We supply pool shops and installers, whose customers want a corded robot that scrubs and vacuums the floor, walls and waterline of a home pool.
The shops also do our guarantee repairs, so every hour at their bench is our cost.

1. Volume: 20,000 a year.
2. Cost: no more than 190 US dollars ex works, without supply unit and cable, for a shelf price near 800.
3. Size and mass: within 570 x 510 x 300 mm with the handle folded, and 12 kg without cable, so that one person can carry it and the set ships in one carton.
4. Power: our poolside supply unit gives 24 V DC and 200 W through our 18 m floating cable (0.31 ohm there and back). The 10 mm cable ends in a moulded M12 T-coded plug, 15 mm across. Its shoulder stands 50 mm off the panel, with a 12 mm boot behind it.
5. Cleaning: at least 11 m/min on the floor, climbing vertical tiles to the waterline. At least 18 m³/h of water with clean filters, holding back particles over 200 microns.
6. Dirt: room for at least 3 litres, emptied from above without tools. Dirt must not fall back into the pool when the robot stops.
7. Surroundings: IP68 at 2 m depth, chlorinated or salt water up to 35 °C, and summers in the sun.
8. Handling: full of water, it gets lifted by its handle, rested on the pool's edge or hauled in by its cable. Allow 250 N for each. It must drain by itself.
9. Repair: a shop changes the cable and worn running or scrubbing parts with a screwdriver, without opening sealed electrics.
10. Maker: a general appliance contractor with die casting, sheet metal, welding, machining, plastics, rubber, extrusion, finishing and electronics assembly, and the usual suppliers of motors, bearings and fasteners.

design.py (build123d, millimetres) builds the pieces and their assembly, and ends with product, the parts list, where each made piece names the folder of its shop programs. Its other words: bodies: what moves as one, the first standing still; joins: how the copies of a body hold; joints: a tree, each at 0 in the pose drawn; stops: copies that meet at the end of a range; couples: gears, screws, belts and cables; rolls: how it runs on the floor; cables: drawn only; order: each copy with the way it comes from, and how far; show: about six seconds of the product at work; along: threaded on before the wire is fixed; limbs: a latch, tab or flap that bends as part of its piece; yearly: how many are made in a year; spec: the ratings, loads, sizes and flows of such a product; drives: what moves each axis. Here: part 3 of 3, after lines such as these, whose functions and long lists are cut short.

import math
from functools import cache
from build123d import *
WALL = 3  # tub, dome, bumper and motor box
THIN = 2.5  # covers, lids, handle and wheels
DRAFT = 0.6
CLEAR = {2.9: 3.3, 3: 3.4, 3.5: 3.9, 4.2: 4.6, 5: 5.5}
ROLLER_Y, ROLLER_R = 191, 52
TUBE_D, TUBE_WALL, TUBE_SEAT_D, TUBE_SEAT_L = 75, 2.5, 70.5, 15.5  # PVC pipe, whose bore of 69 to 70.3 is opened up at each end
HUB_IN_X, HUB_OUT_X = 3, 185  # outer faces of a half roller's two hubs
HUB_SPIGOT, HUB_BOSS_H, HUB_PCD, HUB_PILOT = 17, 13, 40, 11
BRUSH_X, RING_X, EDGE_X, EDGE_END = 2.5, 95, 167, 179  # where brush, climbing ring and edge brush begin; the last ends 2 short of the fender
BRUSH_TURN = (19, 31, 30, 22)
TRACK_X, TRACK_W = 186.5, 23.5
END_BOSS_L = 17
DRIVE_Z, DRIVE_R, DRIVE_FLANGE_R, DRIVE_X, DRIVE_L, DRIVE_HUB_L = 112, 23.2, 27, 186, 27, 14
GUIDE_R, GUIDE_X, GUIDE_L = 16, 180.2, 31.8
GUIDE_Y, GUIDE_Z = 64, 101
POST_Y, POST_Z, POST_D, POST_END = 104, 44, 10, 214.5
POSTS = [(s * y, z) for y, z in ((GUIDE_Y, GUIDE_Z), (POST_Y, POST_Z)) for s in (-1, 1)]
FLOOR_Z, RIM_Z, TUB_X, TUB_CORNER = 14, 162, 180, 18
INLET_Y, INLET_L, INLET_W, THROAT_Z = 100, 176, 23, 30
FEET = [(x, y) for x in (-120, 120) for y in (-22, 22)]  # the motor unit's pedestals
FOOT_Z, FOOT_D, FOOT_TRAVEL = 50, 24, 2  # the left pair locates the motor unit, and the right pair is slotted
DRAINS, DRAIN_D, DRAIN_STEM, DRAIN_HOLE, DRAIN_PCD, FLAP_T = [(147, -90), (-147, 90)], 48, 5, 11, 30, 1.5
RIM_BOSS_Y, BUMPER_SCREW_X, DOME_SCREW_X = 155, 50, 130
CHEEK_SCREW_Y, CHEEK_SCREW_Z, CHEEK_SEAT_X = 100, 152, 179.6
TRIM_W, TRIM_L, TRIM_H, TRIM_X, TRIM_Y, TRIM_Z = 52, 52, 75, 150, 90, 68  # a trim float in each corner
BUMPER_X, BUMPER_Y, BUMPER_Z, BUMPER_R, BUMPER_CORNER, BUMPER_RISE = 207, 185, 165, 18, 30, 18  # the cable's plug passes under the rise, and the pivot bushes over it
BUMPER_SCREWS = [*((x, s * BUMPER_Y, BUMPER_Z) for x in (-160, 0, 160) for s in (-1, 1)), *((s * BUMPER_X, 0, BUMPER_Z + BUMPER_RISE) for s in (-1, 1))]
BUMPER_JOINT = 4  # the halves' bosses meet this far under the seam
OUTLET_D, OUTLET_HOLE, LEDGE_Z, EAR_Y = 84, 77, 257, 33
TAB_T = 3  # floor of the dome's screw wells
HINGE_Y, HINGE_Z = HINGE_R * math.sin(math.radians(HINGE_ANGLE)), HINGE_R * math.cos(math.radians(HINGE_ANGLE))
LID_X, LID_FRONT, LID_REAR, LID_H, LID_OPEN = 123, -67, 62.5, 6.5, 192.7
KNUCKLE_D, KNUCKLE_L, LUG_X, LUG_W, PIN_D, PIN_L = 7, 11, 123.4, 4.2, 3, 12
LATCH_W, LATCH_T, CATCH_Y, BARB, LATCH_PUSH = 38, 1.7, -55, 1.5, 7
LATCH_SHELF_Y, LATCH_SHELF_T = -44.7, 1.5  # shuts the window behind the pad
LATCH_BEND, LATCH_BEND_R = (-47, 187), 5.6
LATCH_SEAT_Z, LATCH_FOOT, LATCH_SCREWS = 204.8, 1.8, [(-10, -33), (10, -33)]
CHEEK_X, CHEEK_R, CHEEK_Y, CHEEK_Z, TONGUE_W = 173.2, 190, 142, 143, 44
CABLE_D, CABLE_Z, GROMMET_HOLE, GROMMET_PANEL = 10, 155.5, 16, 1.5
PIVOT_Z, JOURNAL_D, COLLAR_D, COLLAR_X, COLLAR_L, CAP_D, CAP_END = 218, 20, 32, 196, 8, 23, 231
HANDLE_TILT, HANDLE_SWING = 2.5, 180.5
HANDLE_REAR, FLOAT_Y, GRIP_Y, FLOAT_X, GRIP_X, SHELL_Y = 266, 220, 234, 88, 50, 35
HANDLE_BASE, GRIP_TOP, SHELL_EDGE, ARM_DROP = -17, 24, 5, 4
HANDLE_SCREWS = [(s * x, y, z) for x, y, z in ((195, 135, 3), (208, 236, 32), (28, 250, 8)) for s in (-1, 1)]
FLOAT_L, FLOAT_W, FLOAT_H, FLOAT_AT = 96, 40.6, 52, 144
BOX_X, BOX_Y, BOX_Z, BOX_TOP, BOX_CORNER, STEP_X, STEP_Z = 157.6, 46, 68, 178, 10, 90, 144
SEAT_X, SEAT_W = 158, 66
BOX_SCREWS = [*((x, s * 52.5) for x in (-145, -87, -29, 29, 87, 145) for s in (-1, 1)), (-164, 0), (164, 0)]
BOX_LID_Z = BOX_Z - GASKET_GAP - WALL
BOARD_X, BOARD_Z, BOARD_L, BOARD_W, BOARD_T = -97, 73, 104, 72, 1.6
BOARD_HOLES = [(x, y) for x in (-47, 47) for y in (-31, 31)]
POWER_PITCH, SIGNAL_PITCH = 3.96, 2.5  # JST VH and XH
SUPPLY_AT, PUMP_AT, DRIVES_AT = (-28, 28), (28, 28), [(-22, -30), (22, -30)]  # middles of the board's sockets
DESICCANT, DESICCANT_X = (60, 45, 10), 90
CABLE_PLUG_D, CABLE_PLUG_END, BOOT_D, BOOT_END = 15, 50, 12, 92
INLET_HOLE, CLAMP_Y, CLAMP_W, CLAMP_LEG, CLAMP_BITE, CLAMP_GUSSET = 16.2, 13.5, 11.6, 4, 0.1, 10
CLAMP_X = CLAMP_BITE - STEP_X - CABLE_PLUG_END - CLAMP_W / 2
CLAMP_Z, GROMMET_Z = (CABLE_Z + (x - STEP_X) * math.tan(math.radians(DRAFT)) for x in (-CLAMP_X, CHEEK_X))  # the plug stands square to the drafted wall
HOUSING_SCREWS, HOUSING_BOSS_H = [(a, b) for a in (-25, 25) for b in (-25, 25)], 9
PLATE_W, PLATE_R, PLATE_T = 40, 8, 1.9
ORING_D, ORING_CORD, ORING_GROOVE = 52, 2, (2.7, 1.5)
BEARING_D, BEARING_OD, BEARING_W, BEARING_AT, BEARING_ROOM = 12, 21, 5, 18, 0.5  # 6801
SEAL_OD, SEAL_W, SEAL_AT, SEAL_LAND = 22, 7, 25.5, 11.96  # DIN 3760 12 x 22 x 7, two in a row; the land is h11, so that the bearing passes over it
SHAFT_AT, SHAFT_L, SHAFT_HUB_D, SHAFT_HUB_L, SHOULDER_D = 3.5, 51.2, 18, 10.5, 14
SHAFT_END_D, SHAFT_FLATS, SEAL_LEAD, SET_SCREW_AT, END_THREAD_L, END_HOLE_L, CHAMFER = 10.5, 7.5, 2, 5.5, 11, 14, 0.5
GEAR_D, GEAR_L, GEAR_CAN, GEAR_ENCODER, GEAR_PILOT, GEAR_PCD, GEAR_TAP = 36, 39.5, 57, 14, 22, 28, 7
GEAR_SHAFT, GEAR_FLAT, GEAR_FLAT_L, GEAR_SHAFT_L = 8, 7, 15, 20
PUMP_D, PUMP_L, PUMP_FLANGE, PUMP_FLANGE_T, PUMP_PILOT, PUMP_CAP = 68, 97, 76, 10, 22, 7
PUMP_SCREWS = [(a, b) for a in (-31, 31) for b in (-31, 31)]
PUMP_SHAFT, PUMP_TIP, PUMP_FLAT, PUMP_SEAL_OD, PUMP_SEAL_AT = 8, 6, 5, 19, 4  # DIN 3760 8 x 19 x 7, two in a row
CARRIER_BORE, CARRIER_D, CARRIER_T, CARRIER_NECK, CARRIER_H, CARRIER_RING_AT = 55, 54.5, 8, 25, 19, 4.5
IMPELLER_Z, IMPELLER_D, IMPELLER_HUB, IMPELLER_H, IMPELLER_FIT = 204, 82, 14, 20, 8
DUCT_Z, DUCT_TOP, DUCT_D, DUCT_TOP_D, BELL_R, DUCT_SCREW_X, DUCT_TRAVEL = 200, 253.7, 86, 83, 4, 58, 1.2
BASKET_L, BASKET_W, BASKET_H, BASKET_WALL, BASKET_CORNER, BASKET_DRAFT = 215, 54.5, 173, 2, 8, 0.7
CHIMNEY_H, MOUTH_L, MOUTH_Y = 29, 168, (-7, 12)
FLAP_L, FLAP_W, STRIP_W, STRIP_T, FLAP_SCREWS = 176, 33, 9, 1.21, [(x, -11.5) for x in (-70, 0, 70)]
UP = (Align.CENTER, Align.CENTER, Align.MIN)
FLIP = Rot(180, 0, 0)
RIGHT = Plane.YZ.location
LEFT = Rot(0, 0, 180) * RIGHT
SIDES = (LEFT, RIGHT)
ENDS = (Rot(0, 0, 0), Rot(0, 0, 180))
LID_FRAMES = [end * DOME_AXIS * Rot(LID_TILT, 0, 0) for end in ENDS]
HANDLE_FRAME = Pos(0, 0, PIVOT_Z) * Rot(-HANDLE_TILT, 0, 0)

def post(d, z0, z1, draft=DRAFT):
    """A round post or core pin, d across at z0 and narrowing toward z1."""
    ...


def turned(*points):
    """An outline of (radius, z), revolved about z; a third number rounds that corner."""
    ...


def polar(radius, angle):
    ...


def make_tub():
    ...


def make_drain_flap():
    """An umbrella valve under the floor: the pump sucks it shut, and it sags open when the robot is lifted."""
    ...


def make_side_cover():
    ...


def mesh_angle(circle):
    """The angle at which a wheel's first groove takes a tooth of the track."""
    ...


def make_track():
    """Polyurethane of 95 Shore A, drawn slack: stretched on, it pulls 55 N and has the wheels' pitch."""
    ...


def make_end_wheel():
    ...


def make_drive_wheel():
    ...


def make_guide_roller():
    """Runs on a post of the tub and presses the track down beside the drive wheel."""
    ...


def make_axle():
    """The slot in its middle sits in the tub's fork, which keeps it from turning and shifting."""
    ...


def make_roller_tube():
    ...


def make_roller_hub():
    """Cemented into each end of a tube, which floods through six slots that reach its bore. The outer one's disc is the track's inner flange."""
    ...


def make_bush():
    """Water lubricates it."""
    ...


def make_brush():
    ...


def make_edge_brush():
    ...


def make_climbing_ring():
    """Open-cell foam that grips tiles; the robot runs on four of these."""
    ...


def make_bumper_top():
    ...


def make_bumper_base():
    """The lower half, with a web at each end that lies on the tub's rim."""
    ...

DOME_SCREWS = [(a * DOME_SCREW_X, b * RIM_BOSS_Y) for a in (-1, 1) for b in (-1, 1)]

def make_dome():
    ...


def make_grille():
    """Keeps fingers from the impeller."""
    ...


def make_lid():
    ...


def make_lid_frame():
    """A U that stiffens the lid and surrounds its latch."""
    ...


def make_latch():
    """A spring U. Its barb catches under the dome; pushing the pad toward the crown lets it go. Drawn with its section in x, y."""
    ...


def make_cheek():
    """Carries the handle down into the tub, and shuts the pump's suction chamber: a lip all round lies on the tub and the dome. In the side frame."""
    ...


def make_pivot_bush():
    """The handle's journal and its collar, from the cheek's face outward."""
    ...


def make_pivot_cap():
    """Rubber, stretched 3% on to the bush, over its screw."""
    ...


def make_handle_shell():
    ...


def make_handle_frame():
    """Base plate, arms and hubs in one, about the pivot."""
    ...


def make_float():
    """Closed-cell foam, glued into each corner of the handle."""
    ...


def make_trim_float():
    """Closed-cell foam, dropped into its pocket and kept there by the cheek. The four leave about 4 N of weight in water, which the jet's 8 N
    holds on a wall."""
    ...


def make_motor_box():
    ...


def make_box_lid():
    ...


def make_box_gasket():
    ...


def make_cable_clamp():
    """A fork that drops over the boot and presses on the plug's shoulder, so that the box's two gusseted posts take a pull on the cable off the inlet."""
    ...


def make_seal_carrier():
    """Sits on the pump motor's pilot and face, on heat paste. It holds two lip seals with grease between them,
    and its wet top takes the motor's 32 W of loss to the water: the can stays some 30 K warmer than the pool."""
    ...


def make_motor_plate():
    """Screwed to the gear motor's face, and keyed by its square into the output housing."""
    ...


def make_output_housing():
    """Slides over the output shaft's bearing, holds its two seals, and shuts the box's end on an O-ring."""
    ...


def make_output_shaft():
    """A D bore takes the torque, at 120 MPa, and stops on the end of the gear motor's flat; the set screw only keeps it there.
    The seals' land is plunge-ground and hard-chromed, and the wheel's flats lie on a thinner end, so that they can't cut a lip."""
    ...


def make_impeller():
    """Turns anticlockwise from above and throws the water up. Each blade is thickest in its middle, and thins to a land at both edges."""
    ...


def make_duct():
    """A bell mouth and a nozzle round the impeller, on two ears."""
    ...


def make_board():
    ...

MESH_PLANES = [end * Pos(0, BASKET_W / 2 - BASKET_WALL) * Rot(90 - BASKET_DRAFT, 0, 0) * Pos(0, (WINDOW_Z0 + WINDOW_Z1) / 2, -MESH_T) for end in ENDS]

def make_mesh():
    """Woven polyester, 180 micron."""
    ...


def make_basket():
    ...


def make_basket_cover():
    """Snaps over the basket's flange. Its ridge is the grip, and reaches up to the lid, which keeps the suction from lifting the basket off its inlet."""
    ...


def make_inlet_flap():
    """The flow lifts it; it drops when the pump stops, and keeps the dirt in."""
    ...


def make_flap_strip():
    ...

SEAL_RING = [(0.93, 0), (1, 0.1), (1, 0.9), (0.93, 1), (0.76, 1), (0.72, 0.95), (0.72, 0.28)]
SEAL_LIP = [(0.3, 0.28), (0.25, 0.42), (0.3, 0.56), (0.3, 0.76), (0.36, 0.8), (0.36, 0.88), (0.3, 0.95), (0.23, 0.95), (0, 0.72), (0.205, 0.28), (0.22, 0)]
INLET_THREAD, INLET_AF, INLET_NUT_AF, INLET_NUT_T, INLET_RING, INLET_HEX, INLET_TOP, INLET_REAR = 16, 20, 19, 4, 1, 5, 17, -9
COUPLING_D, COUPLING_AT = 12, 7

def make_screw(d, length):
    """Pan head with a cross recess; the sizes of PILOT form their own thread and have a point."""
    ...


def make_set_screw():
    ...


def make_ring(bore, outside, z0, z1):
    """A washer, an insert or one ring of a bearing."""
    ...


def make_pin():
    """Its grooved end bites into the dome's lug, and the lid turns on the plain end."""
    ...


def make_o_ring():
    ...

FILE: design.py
def make_shaft_seal(bore, outside):
    """DIN 3760 type A; the open side faces the water at +z."""
    r, room = bore / 2, (outside - bore) / 2
    with BuildPart() as seal:
        add(turned(*((r + a * room, b * SEAL_W) for a, b in SEAL_RING), *((r + a * SEAL_W, b * SEAL_W) for a, b in SEAL_LIP)))
        with Locations((0, 0, 0.66 * SEAL_W)):
            Torus(r + 0.34 * SEAL_W, 0.07 * SEAL_W)
    return seal.part


def make_gearbox():
    with BuildPart() as box:
        add(post(GEAR_D, -GEAR_L, 0, 0))
        chamfer(box.edges().filter_by(GeomType.CIRCLE), 0.4)
        add(post(GEAR_PILOT, 0, 2.5, 0))
        with PolarLocations(GEAR_PCD / 2, 4, 45):
            add(post(3, 0, -GEAR_TAP, 0), mode=Mode.SUBTRACT)
        add(post(GEAR_SHAFT + 0.2, 2.5, -GEAR_TAP, 0), mode=Mode.SUBTRACT)
    return box.part


def make_gear_motor():
    """The can, and behind it the Hall encoder with its six-way socket."""
    end = -GEAR_L - GEAR_CAN
    with BuildPart() as motor:
        add(post(GEAR_D - 0.2, end, -GEAR_L, 0))
        fillet(motor.edges().group_by(Axis.Z)[0], 1)
        add(post(0.9 * GEAR_D, end, end - GEAR_ENCODER, 0))
        with Locations((0, -0.2 * GEAR_D, end - GEAR_ENCODER - 2)):
            Box(15, 5, 5)
        with Locations((0, -0.2 * GEAR_D, end - GEAR_ENCODER - 3)):
            Box(13, 3.6, 4, mode=Mode.SUBTRACT)
    return motor.part


def make_gear_shaft():
    with BuildPart() as shaft:
        add(post(GEAR_SHAFT, -GEAR_TAP, GEAR_SHAFT_L, 0))
        chamfer(shaft.edges().group_by(Axis.Z)[-1], 0.4)
        with Locations((GEAR_FLAT, 0, GEAR_SHAFT_L - GEAR_FLAT_L)):
            Box(GEAR_SHAFT, GEAR_SHAFT, GEAR_FLAT_L, align=UP, mode=Mode.SUBTRACT)
    return shaft.part


PUMP_TABS = [(-22, 16), (-16, 22)]


def make_pump_motor():
    """A steel can on a flanged cap with four ears, and a ball bearing at each end."""
    with BuildPart() as motor:
        add(post(PUMP_D, -PUMP_L, 0, 0))
        fillet(motor.edges().group_by(Axis.Z)[0], 3)
        add(post(30, -PUMP_L, -PUMP_L - PUMP_CAP, 0))
        add(post(PUMP_PILOT, 0, 2, 0))
        with BuildSketch():
            Circle(PUMP_FLANGE / 2)
            for corner in PUMP_SCREWS[:2]:
                SlotCenterPoint((0, 0), corner, 11)
            with Locations(*PUMP_SCREWS):
                Circle(CLEAR[4.2] / 2, mode=Mode.SUBTRACT)
        extrude(amount=-PUMP_FLANGE_T)
        with Locations(*((x, y, -PUMP_L - 2.5) for x, y in PUMP_TABS)):
            Box(4.8, 0.8, 5, rotation=(0, 0, 45))
        add(post(PUMP_SHAFT + 0.2, 2, -PUMP_L, 0), mode=Mode.SUBTRACT)
    return motor.part


PUMP_STEP = IMPELLER_Z - BOX_TOP + WALL
PUMP_END = PUMP_STEP + IMPELLER_FIT - 0.3


def make_pump_shaft():
    with BuildPart() as shaft:
        add(turned((0, -PUMP_L), (PUMP_SHAFT / 2, -PUMP_L), (PUMP_SHAFT / 2, PUMP_STEP - 1), (PUMP_SHAFT / 2 - 0.4, PUMP_STEP), (PUMP_TIP / 2, PUMP_STEP), (PUMP_TIP / 2, PUMP_END), (0, PUMP_END)))
        with Locations((PUMP_FLAT, 0, PUMP_STEP)):
            Box(PUMP_TIP, PUMP_TIP, IMPELLER_H, align=UP, mode=Mode.SUBTRACT)
        add(post(3, PUMP_END, PUMP_END - 10, 0), mode=Mode.SUBTRACT)
    return shaft.part


def hexagon(across, z0, z1):
    with BuildPart() as nut:
        with BuildSketch(Plane.XY.offset(z0)):
            RegularPolygon(across / 2, 6, major_radius=False)
        extrude(amount=z1 - z0)
    return nut.part


def make_power_inlet():
    """Potted, with its keyed pins in the barrel and their solder cups behind."""
    r, barrel = INLET_THREAD / 2, COUPLING_D / 2
    with BuildPart() as inlet:
        add(hexagon(INLET_AF, INLET_RING, INLET_HEX))
        add(turned((0, INLET_REAR - 3), (4.5, INLET_REAR - 3), (4.5, INLET_REAR), (r - 0.7, INLET_REAR), (r, INLET_REAR + 0.7), (r, 2), (barrel, 2), (barrel, INLET_TOP), (4.2, INLET_TOP), (4.2, COUPLING_AT + 1), (0, COUPLING_AT + 1)))
    return inlet.part


def make_inlet_nut():
    with BuildPart() as nut:
        add(hexagon(INLET_NUT_AF, -WALL - INLET_NUT_T, -WALL))
        Cylinder(INLET_THREAD / 2, 20, mode=Mode.SUBTRACT)
    return nut.part


def make_cable_plug():
    """Moulded on 70 of the cable's jacket, with a coupling nut, a shoulder and a boot; it passes through the cheek's hole."""
    r, barrel = CABLE_PLUG_D / 2, COUPLING_D / 2
    return turned(
        (0, COUPLING_AT + 1.2), (4.1, COUPLING_AT + 1.2), (4.1, INLET_TOP), (barrel, INLET_TOP), (barrel, COUPLING_AT), (r, COUPLING_AT), (r, 21), (r - 1, 21), (r - 1, 22), (r, 22),
        (r, CABLE_PLUG_END), (BOOT_D / 2, CABLE_PLUG_END), (BOOT_D / 2, BOOT_END - 3), (CABLE_D / 2 + 0.5, BOOT_END), (0, BOOT_END))


def make_grommet(skin):
    flange, hole, bore = GROMMET_HOLE / 2 + 2.5, GROMMET_HOLE / 2, GROMMET_HOLE / 2 - 2
    middle = [(bore, 2 - skin), (0, 2 - skin), (0, 2)] if skin else [(bore, 2)]
    low = -GROMMET_PANEL
    return turned((flange - 0.8, 2), (flange, 1.2), (flange, 0), (hole, 0), (hole, low), (flange, low), (flange, low - 1.2), (flange - 0.8, low - 2), (bore, low - 2), *middle)


def make_socket(ways, pitch):
    """A keyed board socket, as a shroud."""
    deep, high = (8.5, 9.4) if pitch == POWER_PITCH else (5.8, 7)
    with BuildPart() as socket:
        Box(ways * pitch + 2.4, deep, high, align=UP)
        with Locations((0, 0, 2)):
            Box(ways * pitch + 0.8, deep - 1.6, high, align=UP, mode=Mode.SUBTRACT)
            with Locations((0, deep / 2)):
                Box(2.2, 3, high, align=UP, mode=Mode.SUBTRACT)
    return socket.part


PLUG_H = {POWER_PITCH: 14, SIGNAL_PITCH: 9.8}


def make_plug(ways, pitch):
    deep, high = (8.5, 9.4) if pitch == POWER_PITCH else (5.8, 7)
    with BuildPart() as plug:
        with Locations((0, 0, 2)):
            Box(ways * pitch + 0.8, deep - 1.6, PLUG_H[pitch] - 2, align=UP)
            with Locations((0, deep / 2 - 1)):
                Box(2, 2, high - 2, align=UP)
    return plug.part


def make_desiccant():
    with BuildPart() as bag:
        Box(*DESICCANT, align=UP)
        fillet(bag.edges(), 4)
    return bag.part


# ---------------------------------------------------------------- where the copies stand

ON_X = Rot(0, 90, 0)
# Half rollers and guide rollers: front left, rear left, front right, rear right; each with its side and the sign of its place there
CORNERS = [(LEFT, 1), (LEFT, -1), (RIGHT, -1), (RIGHT, 1)]
ROLLERS = [side * Pos(s * ROLLER_Y, ROLLER_R) * Rot(0, 0, mesh_angle(0 if s > 0 else 4)) for side, s in CORNERS]
SLEEVES = [side * Pos(s * ROLLER_Y, ROLLER_R) * Rot(0, 0, turn) for (side, s), turn in zip(CORNERS, BRUSH_TURN)]
DRIVES = [side * Pos(0, DRIVE_Z, SEAT_X) for side in SIDES]
OUTPUTS = [drive * Rot(0, 0, mesh_angle(2)) for drive in DRIVES]
PIVOTS = [side * Pos(0, PIVOT_Z, CHEEK_X + WALL) for side in SIDES]
BASKETS = [end * Pos(0, -INLET_Y, FLOOR_Z + WALL) for end in ENDS]
PUMP = Pos(0, 0, BOX_TOP - WALL)
POWER = LEFT * Pos(0, CABLE_Z, STEP_X) * Rot(-DRAFT, 0, 0)
BOARD = Pos(BOARD_X, 0, BOARD_Z)
ON_BOARD = BOARD * Pos(0, 0, BOARD_T)

if __name__ == "__main__":
    assembly = Compound(children=[
        Pos() * make_tub(),  # Tub-1
        *[Pos(x, y, FLOOR_Z) * make_drain_flap() for x, y in DRAINS],  # Drain flap
        *[Pos(a * TRIM_X, b * TRIM_Y, TRIM_Z) * make_trim_float() for a in (-1, 1) for b in (-1, 1)],  # Trim float
        Pos() * make_motor_box(),  # Motor box-1
        Pos() * make_box_lid(),  # Box lid-1
        Pos(0, 0, BOX_LID_Z + WALL) * make_box_gasket(),  # Box gasket-1
        *[Pos(x, y, BOX_LID_Z) * FLIP * make_screw(3.5, 16) for x, y in BOX_SCREWS],  # Box screw
        *[Pos(x, y, FOOT_Z - WALL) * FLIP * make_screw(4.2, 16) for x, y in FEET],  # Foot screw
        BOARD * make_board(),  # Control board-1
        *[ON_BOARD * Pos(x, y) * make_screw(2.9, 9.5) for x, y in BOARD_HOLES],  # Board screw
        ON_BOARD * Pos(*SUPPLY_AT) * make_socket(3, POWER_PITCH),  # Supply socket-1
        ON_BOARD * Pos(*SUPPLY_AT) * make_plug(3, POWER_PITCH),  # Supply plug-1
        ON_BOARD * Pos(*PUMP_AT) * make_socket(2, POWER_PITCH),  # Pump socket-1
        ON_BOARD * Pos(*PUMP_AT) * make_plug(2, POWER_PITCH),  # Pump plug-1
        *[ON_BOARD * Pos(*at) * make_socket(6, SIGNAL_PITCH) for at in DRIVES_AT],  # Drive socket
        *[ON_BOARD * Pos(*at) * make_plug(6, SIGNAL_PITCH) for at in DRIVES_AT],  # Drive plug
        Pos(DESICCANT_X, 0, BOX_LID_Z + WALL) * make_desiccant(),  # Desiccant bag-1
        POWER * make_power_inlet(),  # Power inlet-1
        POWER * make_ring(INLET_THREAD + 0.2, INLET_AF + 1, 0, INLET_RING),  # Inlet seal-1
        POWER * make_inlet_nut(),  # Inlet nut-1
        POWER * make_cable_plug(),  # Cable plug-1
        Pos(CLAMP_X, 0, CLAMP_Z) * make_cable_clamp(),  # Cable clamp-1
        *[Pos(CLAMP_X, y, CLAMP_Z + THIN) * make_screw(3.5, 13) for y in (-CLAMP_Y, CLAMP_Y)],  # Clamp screw
        PUMP * make_pump_motor(),  # Pump motor-1
        PUMP * make_pump_shaft(),  # Pump motor shaft-1
        *[PUMP * Pos(x, y, -PUMP_FLANGE_T) * FLIP * make_screw(4.2, 22) for x, y in PUMP_SCREWS],  # Pump screw
        PUMP * make_seal_carrier(),  # Seal carrier-1
        PUMP * Pos(0, 0, CARRIER_RING_AT) * make_o_ring(),  # Carrier O-ring-1
        *[PUMP * Pos(0, 0, PUMP_SEAL_AT + n * SEAL_W) * make_shaft_seal(PUMP_SHAFT, PUMP_SEAL_OD) for n in (0, 1)],  # Pump seal
        Pos(0, 0, IMPELLER_Z) * make_impeller(),  # Impeller-1
        Pos(0, 0, IMPELLER_Z + IMPELLER_FIT) * make_ring(3.2, 9, 0, 0.8),  # Impeller washer-1
        Pos(0, 0, IMPELLER_Z + IMPELLER_FIT + 0.8) * make_screw(3, 8),  # Impeller screw-1
        Pos(0, 0, DUCT_Z) * make_duct(),  # Duct-1
        *[Pos(x, 0, DUCT_Z + THIN) * make_screw(3.5, 13) for x in (-DUCT_SCREW_X, DUCT_SCREW_X)],  # Duct screw
        *[drive * make_gearbox() for drive in DRIVES],  # Gearbox
        *[drive * make_gear_motor() for drive in DRIVES],  # Drive motor
        *[output * make_gear_shaft() for output in OUTPUTS],  # Gearbox shaft
        *[drive * make_motor_plate() for drive in DRIVES],  # Motor plate
        *[drive * Pos(*polar(GEAR_PCD / 2, a), PLATE_T) * make_screw(3, 8) for drive in DRIVES for a in (45, 135, 225, 315)],  # Motor screw
        *[output * Pos(0, 0, SHAFT_AT) * make_output_shaft() for output in OUTPUTS],  # Output shaft
        *[output * Pos(GEAR_FLAT - GEAR_SHAFT / 2 + 5, 0, SHAFT_AT + SET_SCREW_AT) * ON_X * make_set_screw() for output in OUTPUTS],  # Set screw
        *[drive * make_output_housing() for drive in DRIVES],  # Output housing
        *[drive * Pos(0, 0, ORING_GROOVE[1] / 2) * make_o_ring() for drive in DRIVES],  # Housing O-ring
        *[drive * Pos(0, 0, BEARING_AT) * make_ring(15.3, BEARING_OD, 0, BEARING_W) for drive in DRIVES],  # Bearing outer ring
        *[drive * Pos(0, 0, BEARING_AT) * make_ring(BEARING_D, 14.9, 0, BEARING_W) for drive in DRIVES],  # Bearing inner ring
        *[drive * Pos(0, 0, SEAL_AT + n * SEAL_W) * make_shaft_seal(SEAL_LAND, SEAL_OD) for drive in DRIVES for n in (0, 1)],  # Drive seal
        *[drive * Pos(a, b, HOUSING_BOSS_H + THIN) * make_screw(3.5, 13) for drive in DRIVES for a, b in HOUSING_SCREWS],  # Housing screw
        *[output * Pos(0, 0, DRIVE_X - SEAT_X) * make_drive_wheel() for output in OUTPUTS],  # Drive wheel
        *[output * Pos(0, 0, DRIVE_X - SEAT_X + DRIVE_L) * make_ring(4.3, 12, 0, 1) for output in OUTPUTS],  # Wheel washer
        *[output * Pos(0, 0, DRIVE_X - SEAT_X + DRIVE_L + 1) * make_screw(4, 10) for output in OUTPUTS],  # Drive wheel screw
        *[side * Pos(s * GUIDE_Y, GUIDE_Z, GUIDE_X) * make_guide_roller() for side, s in CORNERS],  # Guide roller
        *[side * Pos(0, 0, TRACK_X) * make_track() for side in SIDES],  # Track
        *[Pos(0, y, ROLLER_R) * ON_X * make_axle() for y in (-ROLLER_Y, ROLLER_Y)],  # Axle
        *[roller * Pos(0, 0, HUB_IN_X + THIN) * make_roller_tube() for roller in ROLLERS],  # Roller tube
        *[roller * place * make_roller_hub() for roller in ROLLERS for place in (Pos(0, 0, HUB_IN_X), Pos(0, 0, HUB_OUT_X) * FLIP)],  # Roller hub
        *[roller * Pos(0, 0, HUB_OUT_X) * make_end_wheel() for roller in ROLLERS],  # End wheel
        *[roller * Pos(*polar(HUB_PCD / 2, a), HUB_OUT_X + THIN) * make_screw(3.5, 13) for roller in ROLLERS for a in (0, 120, 240)],  # End wheel screw
        *[roller * place * make_bush() for roller in ROLLERS for place in (Pos(0, 0, HUB_IN_X) * Rot(0, 0, 180), Pos(0, 0, HUB_OUT_X + END_BOSS_L) * FLIP)],  # Bush
        *[sleeve * Pos(0, 0, BRUSH_X) * make_brush() for sleeve in SLEEVES],  # Brush
        *[sleeve * Pos(0, 0, RING_X) * make_climbing_ring() for sleeve in SLEEVES],  # Climbing ring
        *[sleeve * Pos(0, 0, EDGE_X) * make_edge_brush() for sleeve in SLEEVES],  # Edge brush
        *[side * make_side_cover() for side in SIDES],  # Side cover
        *[side * Pos(y, z, POST_END + THIN) * make_screw(4.2, 16) for side in SIDES for y, z in POSTS],  # Cover screw
        *[side * make_cheek() for side in SIDES],  # Cheek
        *[pivot * make_ring(5, 6, -8, 0) for pivot in PIVOTS],  # Pivot insert
        *[side * Pos(y, CHEEK_SCREW_Z, CHEEK_SEAT_X) * make_screw(4.2, 16) for side in SIDES for y in (-CHEEK_SCREW_Y, CHEEK_SCREW_Y)],  # Cheek screw
        LEFT * Pos(0, GROMMET_Z, CHEEK_X + GROMMET_PANEL) * make_grommet(0),  # Cable grommet-1
        RIGHT * Pos(0, GROMMET_Z, CHEEK_X + GROMMET_PANEL) * make_grommet(0.8),  # Blind grommet-1
        Pos() * make_bumper_base(),  # Bumper base-1
        Pos() * make_bumper_top(),  # Bumper top-1
        *[Pos(x, y, z - BUMPER_JOINT - THIN) * FLIP * make_screw(3.5, 16) for x, y, z in BUMPER_SCREWS],  # Bumper screw
        *[Pos(a * BUMPER_SCREW_X, b * RIM_BOSS_Y, BUMPER_Z) * make_screw(4.2, 16) for a in (-1, 1) for b in (-1, 1)],  # Web screw
        Pos() * make_dome(),  # Dome-1
        *[Pos(x, y, BUMPER_Z + TAB_T) * make_screw(4.2, 22) for x, y in DOME_SCREWS],  # Dome screw
        Pos(0, 0, LEDGE_Z) * make_grille(),  # Grille-1
        *[Pos(0, y, LEDGE_Z + 2) * make_screw(2.9, 9.5) for y in (-EAR_Y, EAR_Y)],  # Grille screw
        *[frame * make_lid() for frame in LID_FRAMES],  # Lid
        *[frame * make_lid_frame() for frame in LID_FRAMES],  # Lid frame
        *[frame * RIGHT * make_latch() for frame in LID_FRAMES],  # Latch
        *[frame * Pos(x, y, LATCH_SEAT_Z - LATCH_FOOT + 0.06) * FLIP * make_screw(2.9, 9.5) for frame in LID_FRAMES for x, y in LATCH_SCREWS],  # Latch screw
        *[frame * Pos(s * (LUG_X + LUG_W - 0.2), HINGE_Y, HINGE_Z) * Rot(0, -90 * s, 0) * make_pin() for frame in LID_FRAMES for s in (-1, 1)],  # Hinge pin
        *[basket * make_basket() for basket in BASKETS],  # Basket
        *[basket * plane * make_mesh() for basket in BASKETS for plane in MESH_PLANES],  # Filter mesh
        *[basket * make_basket_cover() for basket in BASKETS],  # Basket cover
        *[basket * Pos(0, 0, CHIMNEY_H) * make_inlet_flap() for basket in BASKETS],  # Inlet flap
        *[basket * Pos(0, FLAP_SCREWS[0][1], CHIMNEY_H + FLAP_T) * make_flap_strip() for basket in BASKETS],  # Flap strip
        *[basket * Pos(x, y, CHIMNEY_H + FLAP_T + STRIP_T) * make_screw(2.9, 9.5) for basket in BASKETS for x, y in FLAP_SCREWS],  # Flap screw
        HANDLE_FRAME * make_handle_frame(),  # Handle frame-1
        HANDLE_FRAME * make_handle_shell(),  # Handle shell-1
        *[HANDLE_FRAME * Pos(x, (FLOAT_Y + HANDLE_REAR) / 2, HANDLE_BASE + THIN + FLOAT_H / 2) * RIGHT * make_float() for x in (-FLOAT_AT, FLOAT_AT)],  # Float
        *[HANDLE_FRAME * Pos(x, y, z - THIN) * FLIP * make_screw(3.5, 13) for x, y, z in HANDLE_SCREWS],  # Handle screw
        *[pivot * make_pivot_bush() for pivot in PIVOTS],  # Pivot bush
        *[pivot * Pos(0, 0, WALL) * make_screw(5, 10) for pivot in PIVOTS],  # Pivot screw

        *[side * Pos(0, PIVOT_Z, COLLAR_X + THIN) * make_pivot_cap() for side in SIDES],  # Pivot cap
    ])

# ---------------------------------------------------------------- the product


def made(name, material, finish, **more):
    return {name: {"folder": name.lower().replace(" ", "_"), "material": material, "finish": finish, **more}}


def bought(names, what, **more):
    return {name: {"bought": what, **more} for name in names.split(", ")}


def copies(name, *numbers):
    return [f"{name}-{n}" for n in numbers]


def lot(name, count, set_number=1):
    """The copies of a piece that belong to one of several like sets."""
    return copies(name, *range((set_number - 1) * count + 1, set_number * count + 1))


def point(frame, x=0, y=0, z=0):
    return [round(v, 3) for v in (frame * Pos(x, y, z)).position]


def way(frame, x=0, y=0, z=1):
    return [round(v, 5) for v in (frame * Pos(x, y, z)).position - frame.position]


def thread(d, pitch, start, end, male=False):
    return {"male": male, "d": d, "pitch": pitch, "from": list(start), "to": list(end)}


def put(names, source, travel):
    return {"put": [names] if isinstance(names, str) else names, "from": source, "travel": travel}


CHARCOAL, GREY, PALE, WHITE, BLACK = "#3a444d plastic", "#47535e plastic", "#c5d0de plastic", "#e4e8ea plastic", "#1c1f22 plastic"
STAINLESS = {"material": "stainless steel 316", "finish": "stainless steel"}
GEAR_MOTOR = "planetary gear motor 36 mm, 24 V, 60 rpm, 3 N m, encoder"
PUMP_MOTOR = "brushed DC pump motor 68 mm, 24 V, 125 W, 3000 rpm, 0.3 N m, ball bearings, thermal switch, ground and hard-chromed stainless shaft"
POWER_INLET = "panel connector M12, T-coded, 4 pins, 63 V, 12 A, IP68, stainless, with sealing ring and locknut"

pieces = {
    **made("Tub", "ASA", "#2c353b plastic"),
    **made("Drain flap", "rubber EPDM", "black rubber"),
    **made("Side cover", "ASA", CHARCOAL),
    **made("Track", "TPU", "#2a3138 rubber"),
    **made("Drive wheel", "acetal (POM)", WHITE),
    **made("End wheel", "acetal (POM)", WHITE),
    **made("Guide roller", "acetal (POM)", WHITE),
    **made("Axle", "stainless steel 316", "stainless steel"),
    **made("Roller tube", "PVC", "#8d99a3 plastic"),
    **made("Roller hub", "ABS", WHITE),
    **made("Bush", "acetal (POM)", WHITE),
    **made("Brush", "rubber EPDM", "#8c9eab rubber"),
    **made("Edge brush", "rubber EPDM", "#8c9eab rubber"),
    **made("Climbing ring", "foam", "#262e38 foam"),
    **made("Bumper base", "PP", "#2c353f plastic"),
    **made("Bumper top", "PP", "#2c353f plastic"),
    **made("Dome", "ASA", PALE),
    **made("Grille", "ASA", "#7f8ea0 plastic"),
    **made("Lid", "PC", "#3f86cf translucent plastic"),
    **made("Lid frame", "PC", GREY),
    **made("Latch", "acetal (POM)", "#66727e plastic"),
    **made("Cheek", "ASA", "#232c35 plastic"),
    **made("Pivot bush", "acetal (POM)", WHITE),
    **made("Pivot cap", "rubber EPDM", "#e4e8ea rubber"),
    **made("Handle frame", "ASA", CHARCOAL),
    **made("Handle shell", "ASA", PALE),
    **made("Float", "foam", "white foam"),
    **made("Trim float", "foam", "white foam"),
    **made("Motor box", "PP-GF30", BLACK),
    **made("Box lid", "PP-GF30", BLACK),
    **made("Box gasket", "rubber EPDM", "black rubber"),
    **made("Cable clamp", "PP-GF30", BLACK),
    **made("Seal carrier", "aluminium 6061-T6", "dark grey anodised aluminium"),
    **made("Motor plate", "stainless steel 304", "stainless steel"),
    **made("Output housing", "PP-GF30", BLACK),
    **made("Output shaft", "stainless steel 316", "stainless steel"),
    **made("Impeller", "PP-GF30", "#e8dfb8 plastic"),
    **made("Duct", "ABS", BLACK),
    **made("Control board", "FR4", "green"),
    **made("Basket", "PP", "#d5dbe0 plastic"),
    **made("Basket cover", "PP", "#d5dbe0 plastic"),
    **made("Filter mesh", "fabric", "white fabric"),
    **made("Inlet flap", "rubber EPDM", "black rubber"),
    **made("Flap strip", "stainless steel 316", "stainless steel"),
    **bought("Gearbox", GEAR_MOTOR, material="steel and zinc", finish="steel", grams=181.7, threads=[thread(3, 0.5, (*polar(GEAR_PCD / 2, a), 0), (*polar(GEAR_PCD / 2, a), -GEAR_TAP)) for a in (45, 135, 225, 315)]),
    **bought("Drive motor", GEAR_MOTOR, material="zinc steel", finish="grey zinc steel", grams=227),
    **bought("Gearbox shaft", GEAR_MOTOR, material="steel C45", finish="steel", grams=11),
    **bought("Pump motor", PUMP_MOTOR, material="zinc steel", finish="blackened steel", grams=1650),
    **bought("Pump motor shaft", PUMP_MOTOR, **STAINLESS, grams=52, threads=[thread(3, 0.5, (0, 0, PUMP_END), (0, 0, PUMP_END - 10))]),
    **bought("Bearing outer ring, Bearing inner ring", "BEARING 6801"),
    **bought("Drive seal", "rotary shaft seal 12 x 22 x 7, nbr, stainless spring", material="rubber NBR", finish="black rubber", grams=4.1),
    **bought("Pump seal", "rotary shaft seal 8 x 19 x 7, nbr, stainless spring", material="rubber NBR", finish="black rubber", grams=3.5),
    **bought("Housing O-ring, Carrier O-ring", "ORING 52x2", material="rubber NBR"),
    **bought("Power inlet", POWER_INLET, **STAINLESS, grams=17, threads=[thread(INLET_THREAD, 1.5, (0, 0, INLET_RING), (0, 0, INLET_REAR), True), thread(COUPLING_D, 1, (0, 0, INLET_TOP), (0, 0, INLET_HEX), True)]),
    **bought("Inlet seal", POWER_INLET, material="rubber NBR", finish="black rubber", grams=0.1),
    **bought("Inlet nut", POWER_INLET, **STAINLESS, grams=3.5, threads=[thread(INLET_THREAD, 1.5, (0, 0, -WALL), (0, 0, -WALL - INLET_NUT_T))]),
    **bought("Cable plug", "moulded cable connector M12, T-coded, 4 pins, 63 V, 12 A, IP68, with boot", material="TPU", finish=BLACK, grams=19, threads=[thread(COUPLING_D, 1, (0, 0, COUPLING_AT), (0, 0, INLET_TOP))]),
    **bought("Cable grommet", "rubber grommet for a 16 mm hole, 16 x 12, 1.5 mm panel", material="rubber", finish="black rubber", grams=1.4, flexible=True),
    **bought("Blind grommet", "rubber grommet, blind, for a 16 mm hole, 16 x 12, 1.5 mm panel", material="rubber", finish="black rubber", grams=1.5, flexible=True),
    **bought("Supply socket, Supply plug", "JST VH connector, 3 ways, 10 A", material="pa6", finish=WHITE, grams=1),
    **bought("Pump socket, Pump plug", "JST VH connector, 2 ways, 10 A", material="pa6", finish=WHITE, grams=0.7),
    **bought("Drive socket, Drive plug", "JST XH connector, 6 ways, 3 A", material="pa6", finish=WHITE, grams=0.6),
    **bought("Desiccant bag", "desiccant bag, 20 g of silica gel", material="fabric", finish="#d9a55a fabric", grams=21),
    **bought("Board screw, Grille screw, Latch screw, Flap screw", "TAPPING 2.9x9.5", **STAINLESS),
    **bought("Clamp screw, Duct screw, Housing screw, End wheel screw, Handle screw", "TAPPING 3.5x13", **STAINLESS),
    **bought("Box screw, Bumper screw", "TAPPING 3.5x16", **STAINLESS),
    **bought("Foot screw, Cover screw, Cheek screw, Web screw", "TAPPING 4.2x16", **STAINLESS),
    **bought("Dome screw, Pump screw", "TAPPING 4.2x22", **STAINLESS),
    # Machine screws and set screws go in with locking compound, which is no piece here
    **bought("Motor screw, Impeller screw", "ISO7045 M3x8", **STAINLESS),
    **bought("Drive wheel screw", "ISO7045 M4x10", **STAINLESS),
    **bought("Pivot screw", "ISO7045 M5x10", **STAINLESS),
    **bought("Set screw", "ISO4026 M4x5", **STAINLESS),
    **bought("Pivot insert", "INSERT M5x8"),
    **bought("Hinge pin", "half-length grooved pin ISO 8745, 3 x 12, A4 stainless", **STAINLESS, grams=0.66),
    **bought("Wheel washer", "large washer ISO7093 M4, 12 x 1, A4 stainless", **STAINLESS, grams=0.8),
    **bought("Impeller washer", "large washer ISO7093 M3, 9 x 0.8, A4 stainless", **STAINLESS, grams=0.4),
}

SIDE_NAMES, END_NAMES = ("left", "right"), ("front", "rear")
CORNER_NAMES = [f"{end} {side}" for side in SIDE_NAMES for end in END_NAMES]
X, Z, DOWN = [1, 0, 0], [0, 0, 1], [0, 0, -1]


def half_roller(n):
    return [*(f"{name}-{n}" for name in ("Roller tube", "End wheel", "Brush", "Climbing ring", "Edge brush")), *lot("Roller hub", 2, n), *lot("Bush", 2, n), *lot("End wheel screw", 3, n)]


def basket_copies(n):
    return [*(f"{name}-{n}" for name in ("Basket", "Basket cover", "Inlet flap", "Flap strip")), *lot("Filter mesh", 2, n), *lot("Flap screw", 3, n)]


bodies = {
    "frame": ["Tub-1"],
    **{f"{side} drive": [f"{name}-{n}" for name in ("Gearbox shaft", "Output shaft", "Set screw", "Bearing inner ring", "Drive wheel", "Wheel washer", "Drive wheel screw")] for n, side in enumerate(SIDE_NAMES, 1)},
    **{f"{corner} roller": half_roller(n) for n, corner in enumerate(CORNER_NAMES, 1)},
    **{f"{corner} guide": [f"Guide roller-{n}"] for n, corner in enumerate(CORNER_NAMES, 1)},
    "impeller": ["Pump motor shaft-1", "Impeller-1", "Impeller washer-1", "Impeller screw-1"],
    "handle": ["Handle frame-1", "Handle shell-1", *lot("Float", 2), *lot("Handle screw", 6)],
    **{f"{end} lid": [f"Lid-{n}", f"Lid frame-{n}", f"Latch-{n}", *lot("Latch screw", 2, n)] for n, end in enumerate(END_NAMES, 1)},
    **{f"{end} basket": basket_copies(n) for n, end in enumerate(END_NAMES, 1)},
}


def hinge(name, at, axis, **more):
    return {"name": name, "type": "hinge", "on": "frame", "moves": name, "at": at, "axis": axis, **more}


joints = [
    *(hinge(f"{side} drive", point(drive), X) for side, drive in zip(SIDE_NAMES, DRIVES)),
    *(hinge(f"{corner} roller", point(roller, z=RING_X), X) for corner, roller in zip(CORNER_NAMES, ROLLERS)),
    *(hinge(f"{corner} guide", point(side, s * GUIDE_Y, GUIDE_Z, TRACK_X + TRACK_W / 2), X) for corner, (side, s) in zip(CORNER_NAMES, CORNERS)),
    hinge("impeller", point(PUMP), Z),
    hinge("handle", [0, 0, PIVOT_Z], X, range=[0, HANDLE_SWING], holds_by="hand"),  # it swings freely; under water its floats raise it
    *(hinge(f"{end} lid", point(frame, 0, HINGE_Y, HINGE_Z), way(frame, -1, 0, 0), range=[0, LID_OPEN], holds_by=[f"Latch-{n}", "Dome-1"], after={f"{end} latch": LATCH_PUSH}) for n, (end, frame) in enumerate(zip(END_NAMES, LID_FRAMES), 1)),
    *({"name": f"{end} basket", "type": "slide", "on": "frame", "moves": f"{end} basket", "at": point(basket), "axis": Z, "range": [0, 260], "comes_out": True, "holds_by": "hand", "after": {f"{end} latch": LATCH_PUSH, f"{end} lid": LID_OPEN}} for end, basket in zip(END_NAMES, BASKETS)),
]

limbs = []
for n, (end, frame, basket) in enumerate(zip(END_NAMES, LID_FRAMES, BASKETS), 1):
    root, fold = (LATCH_BEND[0] - 4, LATCH_BEND[1] - 3), MOUTH_Y[0] + 1.5
    limbs += [
        {"name": f"{end} latch", "of": f"Latch-{n}", "box": [[-60, root[1], -LATCH_W], [LATCH_SHELF_Y + 0.1, 220, LATCH_W]], "at": point(frame, 0, *root), "axis": way(frame, -1, 0, 0), "range": [0, LATCH_PUSH]},
        {"name": f"{end} flap", "of": f"Inlet flap-{n}", "box": [[-FLAP_L, fold, -1], [FLAP_L, FLAP_W, 3]], "at": point(basket, 0, fold, CHIMNEY_H + FLAP_T), "axis": way(basket, 1, 0, 0), "range": [0, 60]},
    ]

joins = [
    *([f"Drain flap-{n}", "Tub-1", "snap"] for n in (1, 2)),
    *([seal, "Seal carrier-1", "press"] for seal in lot("Pump seal", 2)),
    ["Desiccant bag-1", "Box lid-1", "press"],
    *([socket, "Control board-1", "solder"] for socket in ("Supply socket-1", "Pump socket-1", *lot("Drive socket", 2))),
    *(["Cable grommet-1", "Cheek-1", "snap"], ["Blind grommet-1", "Cheek-2", "snap"]),
    *([f"Hinge pin-{n}", "Dome-1", "press"] for n in (1, 2, 3, 4)),
]
for n in (1, 2):
    joins += [
        [f"Bearing inner ring-{n}", f"Output shaft-{n}", "press"],
        *([seal, f"Output housing-{n}", "press"] for seal in lot("Drive seal", 2, n)),
        [f"Pivot insert-{n}", f"Cheek-{n}", "press"],  # knurled, and melted in
        [f"Pivot cap-{n}", f"Pivot bush-{n}", "press"],
        [f"Lid frame-{n}", f"Lid-{n}", "weld"],  # ultrasonic
        [f"Basket cover-{n}", f"Basket-{n}", "snap"],
        *([f"Basket-{n}", mesh, "overmould"] for mesh in lot("Filter mesh", 2, n)),
        [f"Float-{n}", "Handle shell-1", "glue"],
    ]
for n in (1, 2, 3, 4):
    (inner_hub, outer_hub), (inner_bush, outer_bush) = lot("Roller hub", 2, n), lot("Bush", 2, n)
    joins += [[inner_hub, f"Roller tube-{n}", "glue"], [outer_hub, f"Roller tube-{n}", "glue"]]
    joins += [[inner_bush, inner_hub, "press"], [outer_bush, f"End wheel-{n}", "press"]]  # a push fit; its lug, the fork and the cover hold it
    joins += [[f"{sleeve}-{n}", f"Roller tube-{n}", "press"] for sleeve in ("Brush", "Climbing ring", "Edge brush")]


def drive_steps(n):
    """A drive cartridge. The bearing is pressed on the bare shaft, by its inner ring; the housing then slides over both."""
    out, back = way(DRIVES[n - 1]), way(DRIVES[n - 1], z=-1)
    return [
        {"group": f"housing {n}", "steps": [
            {"put": [f"Output housing-{n}"]},
            *(put(seal, out, 25) for seal in lot("Drive seal", 2, n)),
            put(f"Housing O-ring-{n}", back, 10),
        ]},
        {"group": f"output {n}", "steps": [{"put": [f"Output shaft-{n}"]}, put([f"Bearing outer ring-{n}", f"Bearing inner ring-{n}"], out, 45)]},
        {"group": f"drive {n}", "steps": [
            {"put": [f"Gearbox-{n}", f"Drive motor-{n}", f"Gearbox shaft-{n}"]},
            put(f"Motor plate-{n}", out, 25),
            put(lot("Motor screw", 4, n), out, 25),
            put(f"@output {n}", out, 25),
            put(f"Set screw-{n}", way(OUTPUTS[n - 1], 1, 0, 0), 20),
            put(f"@housing {n}", out, 60),
        ]},
    ]


def roller_steps(n):
    out, back = way(ROLLERS[n - 1]), way(ROLLERS[n - 1], z=-1)
    (inner_hub, outer_hub), (inner_bush, outer_bush) = lot("Roller hub", 2, n), lot("Bush", 2, n)
    return {"group": f"half roller {n}", "steps": [
        {"put": [f"Roller tube-{n}"]},
        put(inner_hub, back, 25), put(outer_hub, out, 25),
        put(f"Climbing ring-{n}", out, 100), put(f"Brush-{n}", back, 100), put(f"Edge brush-{n}", out, 25),
        put(f"End wheel-{n}", out, 15), put(lot("End wheel screw", 3, n), out, 45),
        put(inner_bush, back, 20), put(outer_bush, out, 20),
    ]}


def lid_steps(n):
    frame = LID_FRAMES[n - 1]
    return {"group": f"lid {n}", "steps": [
        {"put": [f"Lid-{n}"]}, put(f"Lid frame-{n}", way(frame), 20), put(f"Latch-{n}", way(frame, z=-1), 30), put(lot("Latch screw", 2, n), way(frame, z=-1), 35),
    ]}


def basket_steps(n):
    return {"group": f"basket {n}", "steps": [
        {"put": [f"Basket-{n}"]},
        # The mesh lies in the mould, and the basket is moulded on to it
        *({"put": [mesh], "path": [way(BASKETS[n - 1] * plane, z=3), [0, 0, BASKET_H]]} for mesh, plane in zip(lot("Filter mesh", 2, n), MESH_PLANES)),
        put(f"Inlet flap-{n}", Z, 160), put(f"Flap strip-{n}", Z, 160), put(lot("Flap screw", 3, n), Z, 160), put(f"Basket cover-{n}", Z, 25),
    ]}


OUT = [way(side) for side in SIDES]
order = [
    *drive_steps(1), *drive_steps(2),
    {"group": "board", "steps": [{"put": ["Control board-1"]}, put(["Supply socket-1", "Pump socket-1", *lot("Drive socket", 2)], Z, 15)]},
    {"group": "box lid", "steps": [
        {"put": ["Box lid-1"]}, put("@board", Z, 20), put(lot("Board screw", 4), Z, 25), put("Desiccant bag-1", Z, 15), put("Box gasket-1", Z, 30),
        put(["Supply plug-1", "Pump plug-1", *lot("Drive plug", 2)], Z, 20),
    ]},
    {"group": "seal carrier", "steps": [{"put": ["Seal carrier-1"]}, *(put(seal, Z, 25) for seal in lot("Pump seal", 2)), put("Carrier O-ring-1", Z, 20)]},
    {"group": "pump", "steps": [{"put": ["Pump motor-1", "Pump motor shaft-1"]}, put("@seal carrier", Z, 45)]},
    {"group": "motor unit", "steps": [
        {"put": ["Motor box-1"]},
        {"put": ["Power inlet-1", "Inlet seal-1"], "path": [way(POWER, z=15), [0, 0, 60]]},
        {"put": ["Inlet nut-1"], "path": [way(POWER, z=-12), [0, 0, -120]]},
        put("@pump", DOWN, 165), put(lot("Pump screw", 4), DOWN, 125),
        *(step for n in (1, 2) for step in (put(f"@drive {n}", OUT[n - 1], 130), put(lot("Housing screw", 4, n), OUT[n - 1], 60))),
        put("@box lid", DOWN, 40), put(lot("Box screw", len(BOX_SCREWS)), DOWN, 35),
        put("Impeller-1", Z, 30), put("Impeller washer-1", Z, 20), put("Impeller screw-1", Z, 25), put("Duct-1", Z, 35), put(lot("Duct screw", 2), Z, 70),
    ]},
    *({"group": f"cheek {n}", "steps": [{"put": [f"Cheek-{n}"]}, put(f"Pivot insert-{n}", OUT[n - 1], 20)]} for n in (1, 2)),
    *(roller_steps(n) for n in (1, 2, 3, 4)),
    *({"group": f"{end} roller", "steps": [
        {"put": [f"Axle-{n}"]}, put(f"@half roller {n}", OUT[0], 230), put(f"@half roller {n + 2}", OUT[1], 230),
    ]} for n, end in enumerate(END_NAMES, 1)),
    {"group": "bumper", "steps": [{"put": ["Bumper base-1"]}, put("Bumper top-1", Z, 40), put(lot("Bumper screw", len(BUMPER_SCREWS)), DOWN, 45)]},
    {"group": "handle", "steps": [{"put": ["Handle shell-1"]}, put(lot("Float", 2), way(HANDLE_FRAME, z=-1), 60), put("Handle frame-1", way(HANDLE_FRAME, z=-1), 70), put(lot("Handle screw", 6), way(HANDLE_FRAME, z=-1), 75)]},
    lid_steps(1), lid_steps(2), basket_steps(1), basket_steps(2),
    {"put": ["Tub-1"]},
    put(lot("Drain flap", 2), DOWN, 20),
    put("@motor unit", Z, 130), put(lot("Foot screw", 4), DOWN, 55), put(lot("Trim float", 4), Z, 100),
    *(step for n in (1, 2) for step in (put(f"@cheek {n}", Z, 115), put(lot("Cheek screw", 2, n), OUT[n - 1], 50))),
    put("Cable plug-1", way(POWER), 100), put("Cable grommet-1", OUT[0], 15), put("Blind grommet-1", OUT[1], 15),
    put("Cable clamp-1", Z, 100), put(lot("Clamp screw", 2), Z, 100),
    *(step for n in (1, 2) for step in (
        put(f"Drive wheel-{n}", OUT[n - 1], 35), put(f"Wheel washer-{n}", OUT[n - 1], 10), put(f"Drive wheel screw-{n}", OUT[n - 1], 20), put(lot("Guide roller", 2, n), OUT[n - 1], 40),
    )),
    put("@front roller", [0, -1, 0], 100), put("@rear roller", [0, 1, 0], 100),
    # The tracks are endless loops that are stretched over the wheels' flanges; they pull both axles into their forks
    *({"put": [track], "in_place": "wound"} for track in lot("Track", 2)),
    *(step for n in (1, 2) for step in (put(f"Side cover-{n}", OUT[n - 1], 50), put(lot("Cover screw", 4, n), OUT[n - 1], 30))),
    put("@bumper", Z, 115), put(lot("Web screw", 4), Z, 40),
    put("Dome-1", Z, 100), put(lot("Dome screw", 4), Z, 60), put("Grille-1", Z, 20), put(lot("Grille screw", 2), Z, 25),
    put("@basket 1", Z, 260), put("@basket 2", Z, 260),
    *(step for n in (1, 2) for step in ({"put": [f"@lid {n}"], "path": [way(LID_FRAMES[n - 1], 0, 2, 0.66), way(LID_FRAMES[n - 1], z=45)]}, *(put(pin, way(LID_FRAMES[n - 1], s, 0, 0), 25) for pin, s in zip(lot("Hinge pin", 2, n), (-1, 1))))),
    put("@handle", Z, 90),
    *(step for n in (1, 2) for step in (put(f"Pivot bush-{n}", OUT[n - 1], 30), put(f"Pivot screw-{n}", OUT[n - 1], 50), put(f"Pivot cap-{n}", OUT[n - 1], 25))),
]

# One rail, 24 V DC and 8.3 A, comes from the poolside control unit, which is a cabinet of its own. Its off button and
# timer cut that rail, and so all three motors; a third core carries its commands.
#   blue cable, 2 x 2.08 (AWG 14) + 0.5 mm2, 0.31 ohm there and back -> grommet, clamp, plug and inlet -> J1 -> F1, 10 A -> 24 V
#   24 V -> Q1, with freewheel diode, shunt and its amplifier U8 -> J2 -> red and black lead, 1 mm2 -> thermal switch -> pump motor, 5 A, and 7 A at most as it starts
#   24 V -> bridges U4 and U5, DRV8871, limited to 1.36 A -> J3 and J4 -> red and black lead each -> gear motors, 0.5 A each at work and 1.2 A at the rated 3 N m
#   24 V -> U1 -> 5 V for Q1's driver -> U7 -> 3.3 V, 0.1 A -> controller U2, motion sensor U3, and through two ribbons the Hall encoders
# At the working 6 A the cable leaves 22.2 V of the 24, and the drives' speeds hold for that. The controller starts the pump before the tracks.
# The leads are long enough to be plugged with the box's lid 70 away. Of the 18 m of cable only the end is drawn, without its swivel
SUPPLY_PINS = [point(ON_BOARD, SUPPLY_AT[0] + k * POWER_PITCH, SUPPLY_AT[1], PLUG_H[POWER_PITCH]) for k in (-1, 0, 1)]
PUMP_PINS = [point(ON_BOARD, PUMP_AT[0] + k * POWER_PITCH, PUMP_AT[1], PLUG_H[POWER_PITCH]) for k in (-0.5, 0.5)]
DRIVE_PINS = [point(ON_BOARD, *at, PLUG_H[SIGNAL_PITCH]) for at in DRIVES_AT]
ENCODERS = [point(drive, 0, -0.2 * GEAR_D, -GEAR_L - GEAR_CAN - GEAR_ENCODER - 1.5) for drive in DRIVES]


def cable(d, finish, *stations):
    return {"d": d, "finish": finish, "through": [["frame", list(at), list(heading)] for at, heading in stations]}


cables = [
    cable(CABLE_D, "#4f9be0 rubber",
          ((-560, 400, CABLE_D / 2), (1, -0.2, 0)), ((-440, 290, 14), (0.35, -1, 0.2)), ((-383, 130, 65), (0.5, -1, 0.4)), ((-304, 15, 133), (1, -0.6, 0.65)),
          ((-235, 0, CABLE_Z), X), (point(POWER, z=BOOT_END), X)),
    *(cable(2.4, colour, (point(POWER, -y, z, INLET_REAR - 3), X), ((-60 + 3 * k, 16 + y, CABLE_Z - 4 + z), (0, 1, -0.5)), ((-66 + 3 * k, 35 - 3 * k, 126), (-0.4, 0, -1)), ((-90, 35 - 3 * k, 112), (-1, 0, 0)),
            ((-116, 35 - 3 * k, 128), (-1, 0, 0)), ((pin[0] - 4, 33 - 3 * k, 112), DOWN), (pin, DOWN))
      for k, (colour, y, z, pin) in enumerate(zip(("white rubber", "black rubber", "red rubber"), (2.2, 0, -2.2), (-1.2, 2.2, -1.2), SUPPLY_PINS))),
    *(cable(2, colour, (pin, Z), ((pin[0] + 9, 28 + 3 * k, pin[2] + 12 - 3 * k), X), ((-44, 22 + 8 * k, 84), (0.3, 0, -1)), ((x - 1.5, y + 1.5, BOX_TOP - WALL - PUMP_L - 3.5), (1, -0.4, 0)))
      for k, (colour, pin, (x, y)) in enumerate(zip(("red rubber", "black rubber"), PUMP_PINS, PUMP_TABS))),
]
for colour, k in (("red rubber", -1), ("black rubber", 0), ("grey rubber", 1)):  # each gear motor's two cores, and its encoder's four-core ribbon
    (left, right), (left_end, right_end), z = DRIVE_PINS, ENCODERS, ENCODERS[0][2]
    cables += [
        cable(1.4, colour, ((left[0] + 4 * k, *left[1:]), Z), ((-102, -27 + 2 * k, 133), X), ((-58, -25 + 2 * k, 124), (1, 0, -0.6)), ((-40 - 2 * k, -12, z + 3), (0, 1, -0.4)), ((left_end[0], -4 * k, z), (-1, 0, 0))),
        cable(1.4, colour, ((right[0] + 4 * k, *right[1:]), Z), ((-62, -36, 122 - 2 * k), X), ((0, -38, 112 - 2 * k), X), ((30, -27, z - 2 * k), (0.6, 1, 0)), ((38, -12, z - 2 * k), (0.1, 1, 0)), ((right_end[0], -4 * k, z), X)),
    ]

product = {
    "name": "Robotic pool cleaner",
    "yearly": 20000,
    "pieces": pieces,
    "bodies": bodies,
    "joins": joins,
    "joints": joints,
    "limbs": limbs,
    "stops": [
        {"joint": "handle", "at": 0, "between": ["Handle frame-1", "Bumper top-1"]},
        {"joint": "handle", "at": HANDLE_SWING, "between": ["Handle shell-1", "Bumper top-1"]},
        *({"joint": f"{end} lid", "at": angle, "between": [f"{part}-{n}", "Dome-1"]} for n, end in enumerate(END_NAMES, 1) for part, angle in (("Lid", 0), ("Lid frame", LID_OPEN))),
        *({"joint": f"{end} basket", "at": 0, "between": [f"Basket-{n}", "Tub-1"]} for n, end in enumerate(END_NAMES, 1)),
    ],
    "couples": [
        {"follows": f"{corner} {part}", "drive": f"{SIDE_NAMES[(n - 1) // 2]} drive", "between": [f"{wheel}-{n}", f"Drive wheel-{(n + 1) // 2}"], "belt": f"Track-{(n + 1) // 2}", "crossed": part == "guide"}
        for n, corner in enumerate(CORNER_NAMES, 1) for part, wheel in (("roller", "End wheel"), ("guide", "Guide roller"))
    ],
    # At 22.2 V: 51 rpm under the working 1 N m, through 15 and 20 teeth to rings of 104: 12.5 m/min; the pump 2800 rpm. The current limits set the peaks.
    "drives": [
        *({"joint": f"{side} drive", "by": [f"Gearbox-{n}", f"Gearbox shaft-{n}"], "rated": 3, "peak": 3.4, "speed": 306, "brake": False} for n, side in enumerate(SIDE_NAMES, 1)),
        {"joint": "impeller", "by": ["Pump motor-1", "Pump motor shaft-1"], "rated": 0.3, "peak": 0.4, "speed": 16800, "brake": False},
    ],
    "rolls": {"along": [0, -1, 0], "wheels": [[f"{corner} roller", f"Climbing ring-{n}"] for n, corner in enumerate(CORNER_NAMES, 1)], "driven_by": "front left roller"},
    "cables": cables,
    "order": order,
    "show": [
        {"move": {"handle": 90, "impeller": 720}, "seconds": 1},
        {"move": {"left drive": 400, "right drive": 400, "impeller": 3600, "front flap": 50, "rear flap": 50}, "seconds": 1.5, "steady": True},
        {"move": {"left drive": 0, "right drive": 0, "impeller": 6480}, "seconds": 1.5, "steady": True},
        {"move": {"handle": 0, "front flap": 0, "rear flap": 0, "front latch": LATCH_PUSH}, "seconds": 0.7},
        {"move": {"front lid": LID_OPEN}, "seconds": 0.7},
        {"move": {"front basket": 170}, "seconds": 0.9},
    ],
    "spec": {
        "size": [462, None, 267],
        "grams": 10700,
        "volts": 24,
        "watts": 200,
        "ip": 68,
        "flows": [{"of": "water", "bar": 0.1, "in": point(basket, z=-1), "out": [20, 5, LEDGE_Z + 2], "open": {f"{end} flap": 60}, "bore": 15} for end, basket in zip(END_NAMES, BASKETS)],
        "loads": [
            {"on": "Handle shell-1", "newtons": 250, "way": way(HANDLE_FRAME, 0, 1, 0), "at": point(HANDLE_FRAME, 0, GRIP_Y, 0)},  # lifted out full of water
            {"on": "Roller tube-1", "newtons": 250, "way": Z, "at": [-20, -ROLLER_Y, ROLLER_R - TUBE_D / 2]},  # rested on the pool's edge, full of water
            {"on": "Cable clamp-1", "newtons": 250, "way": [-1, 0, 0]},  # hauled out by its cable
            {"in": "Motor box-1", "bar": 0.2},  # it presses from outside, 2 m down
        ],
    },
}
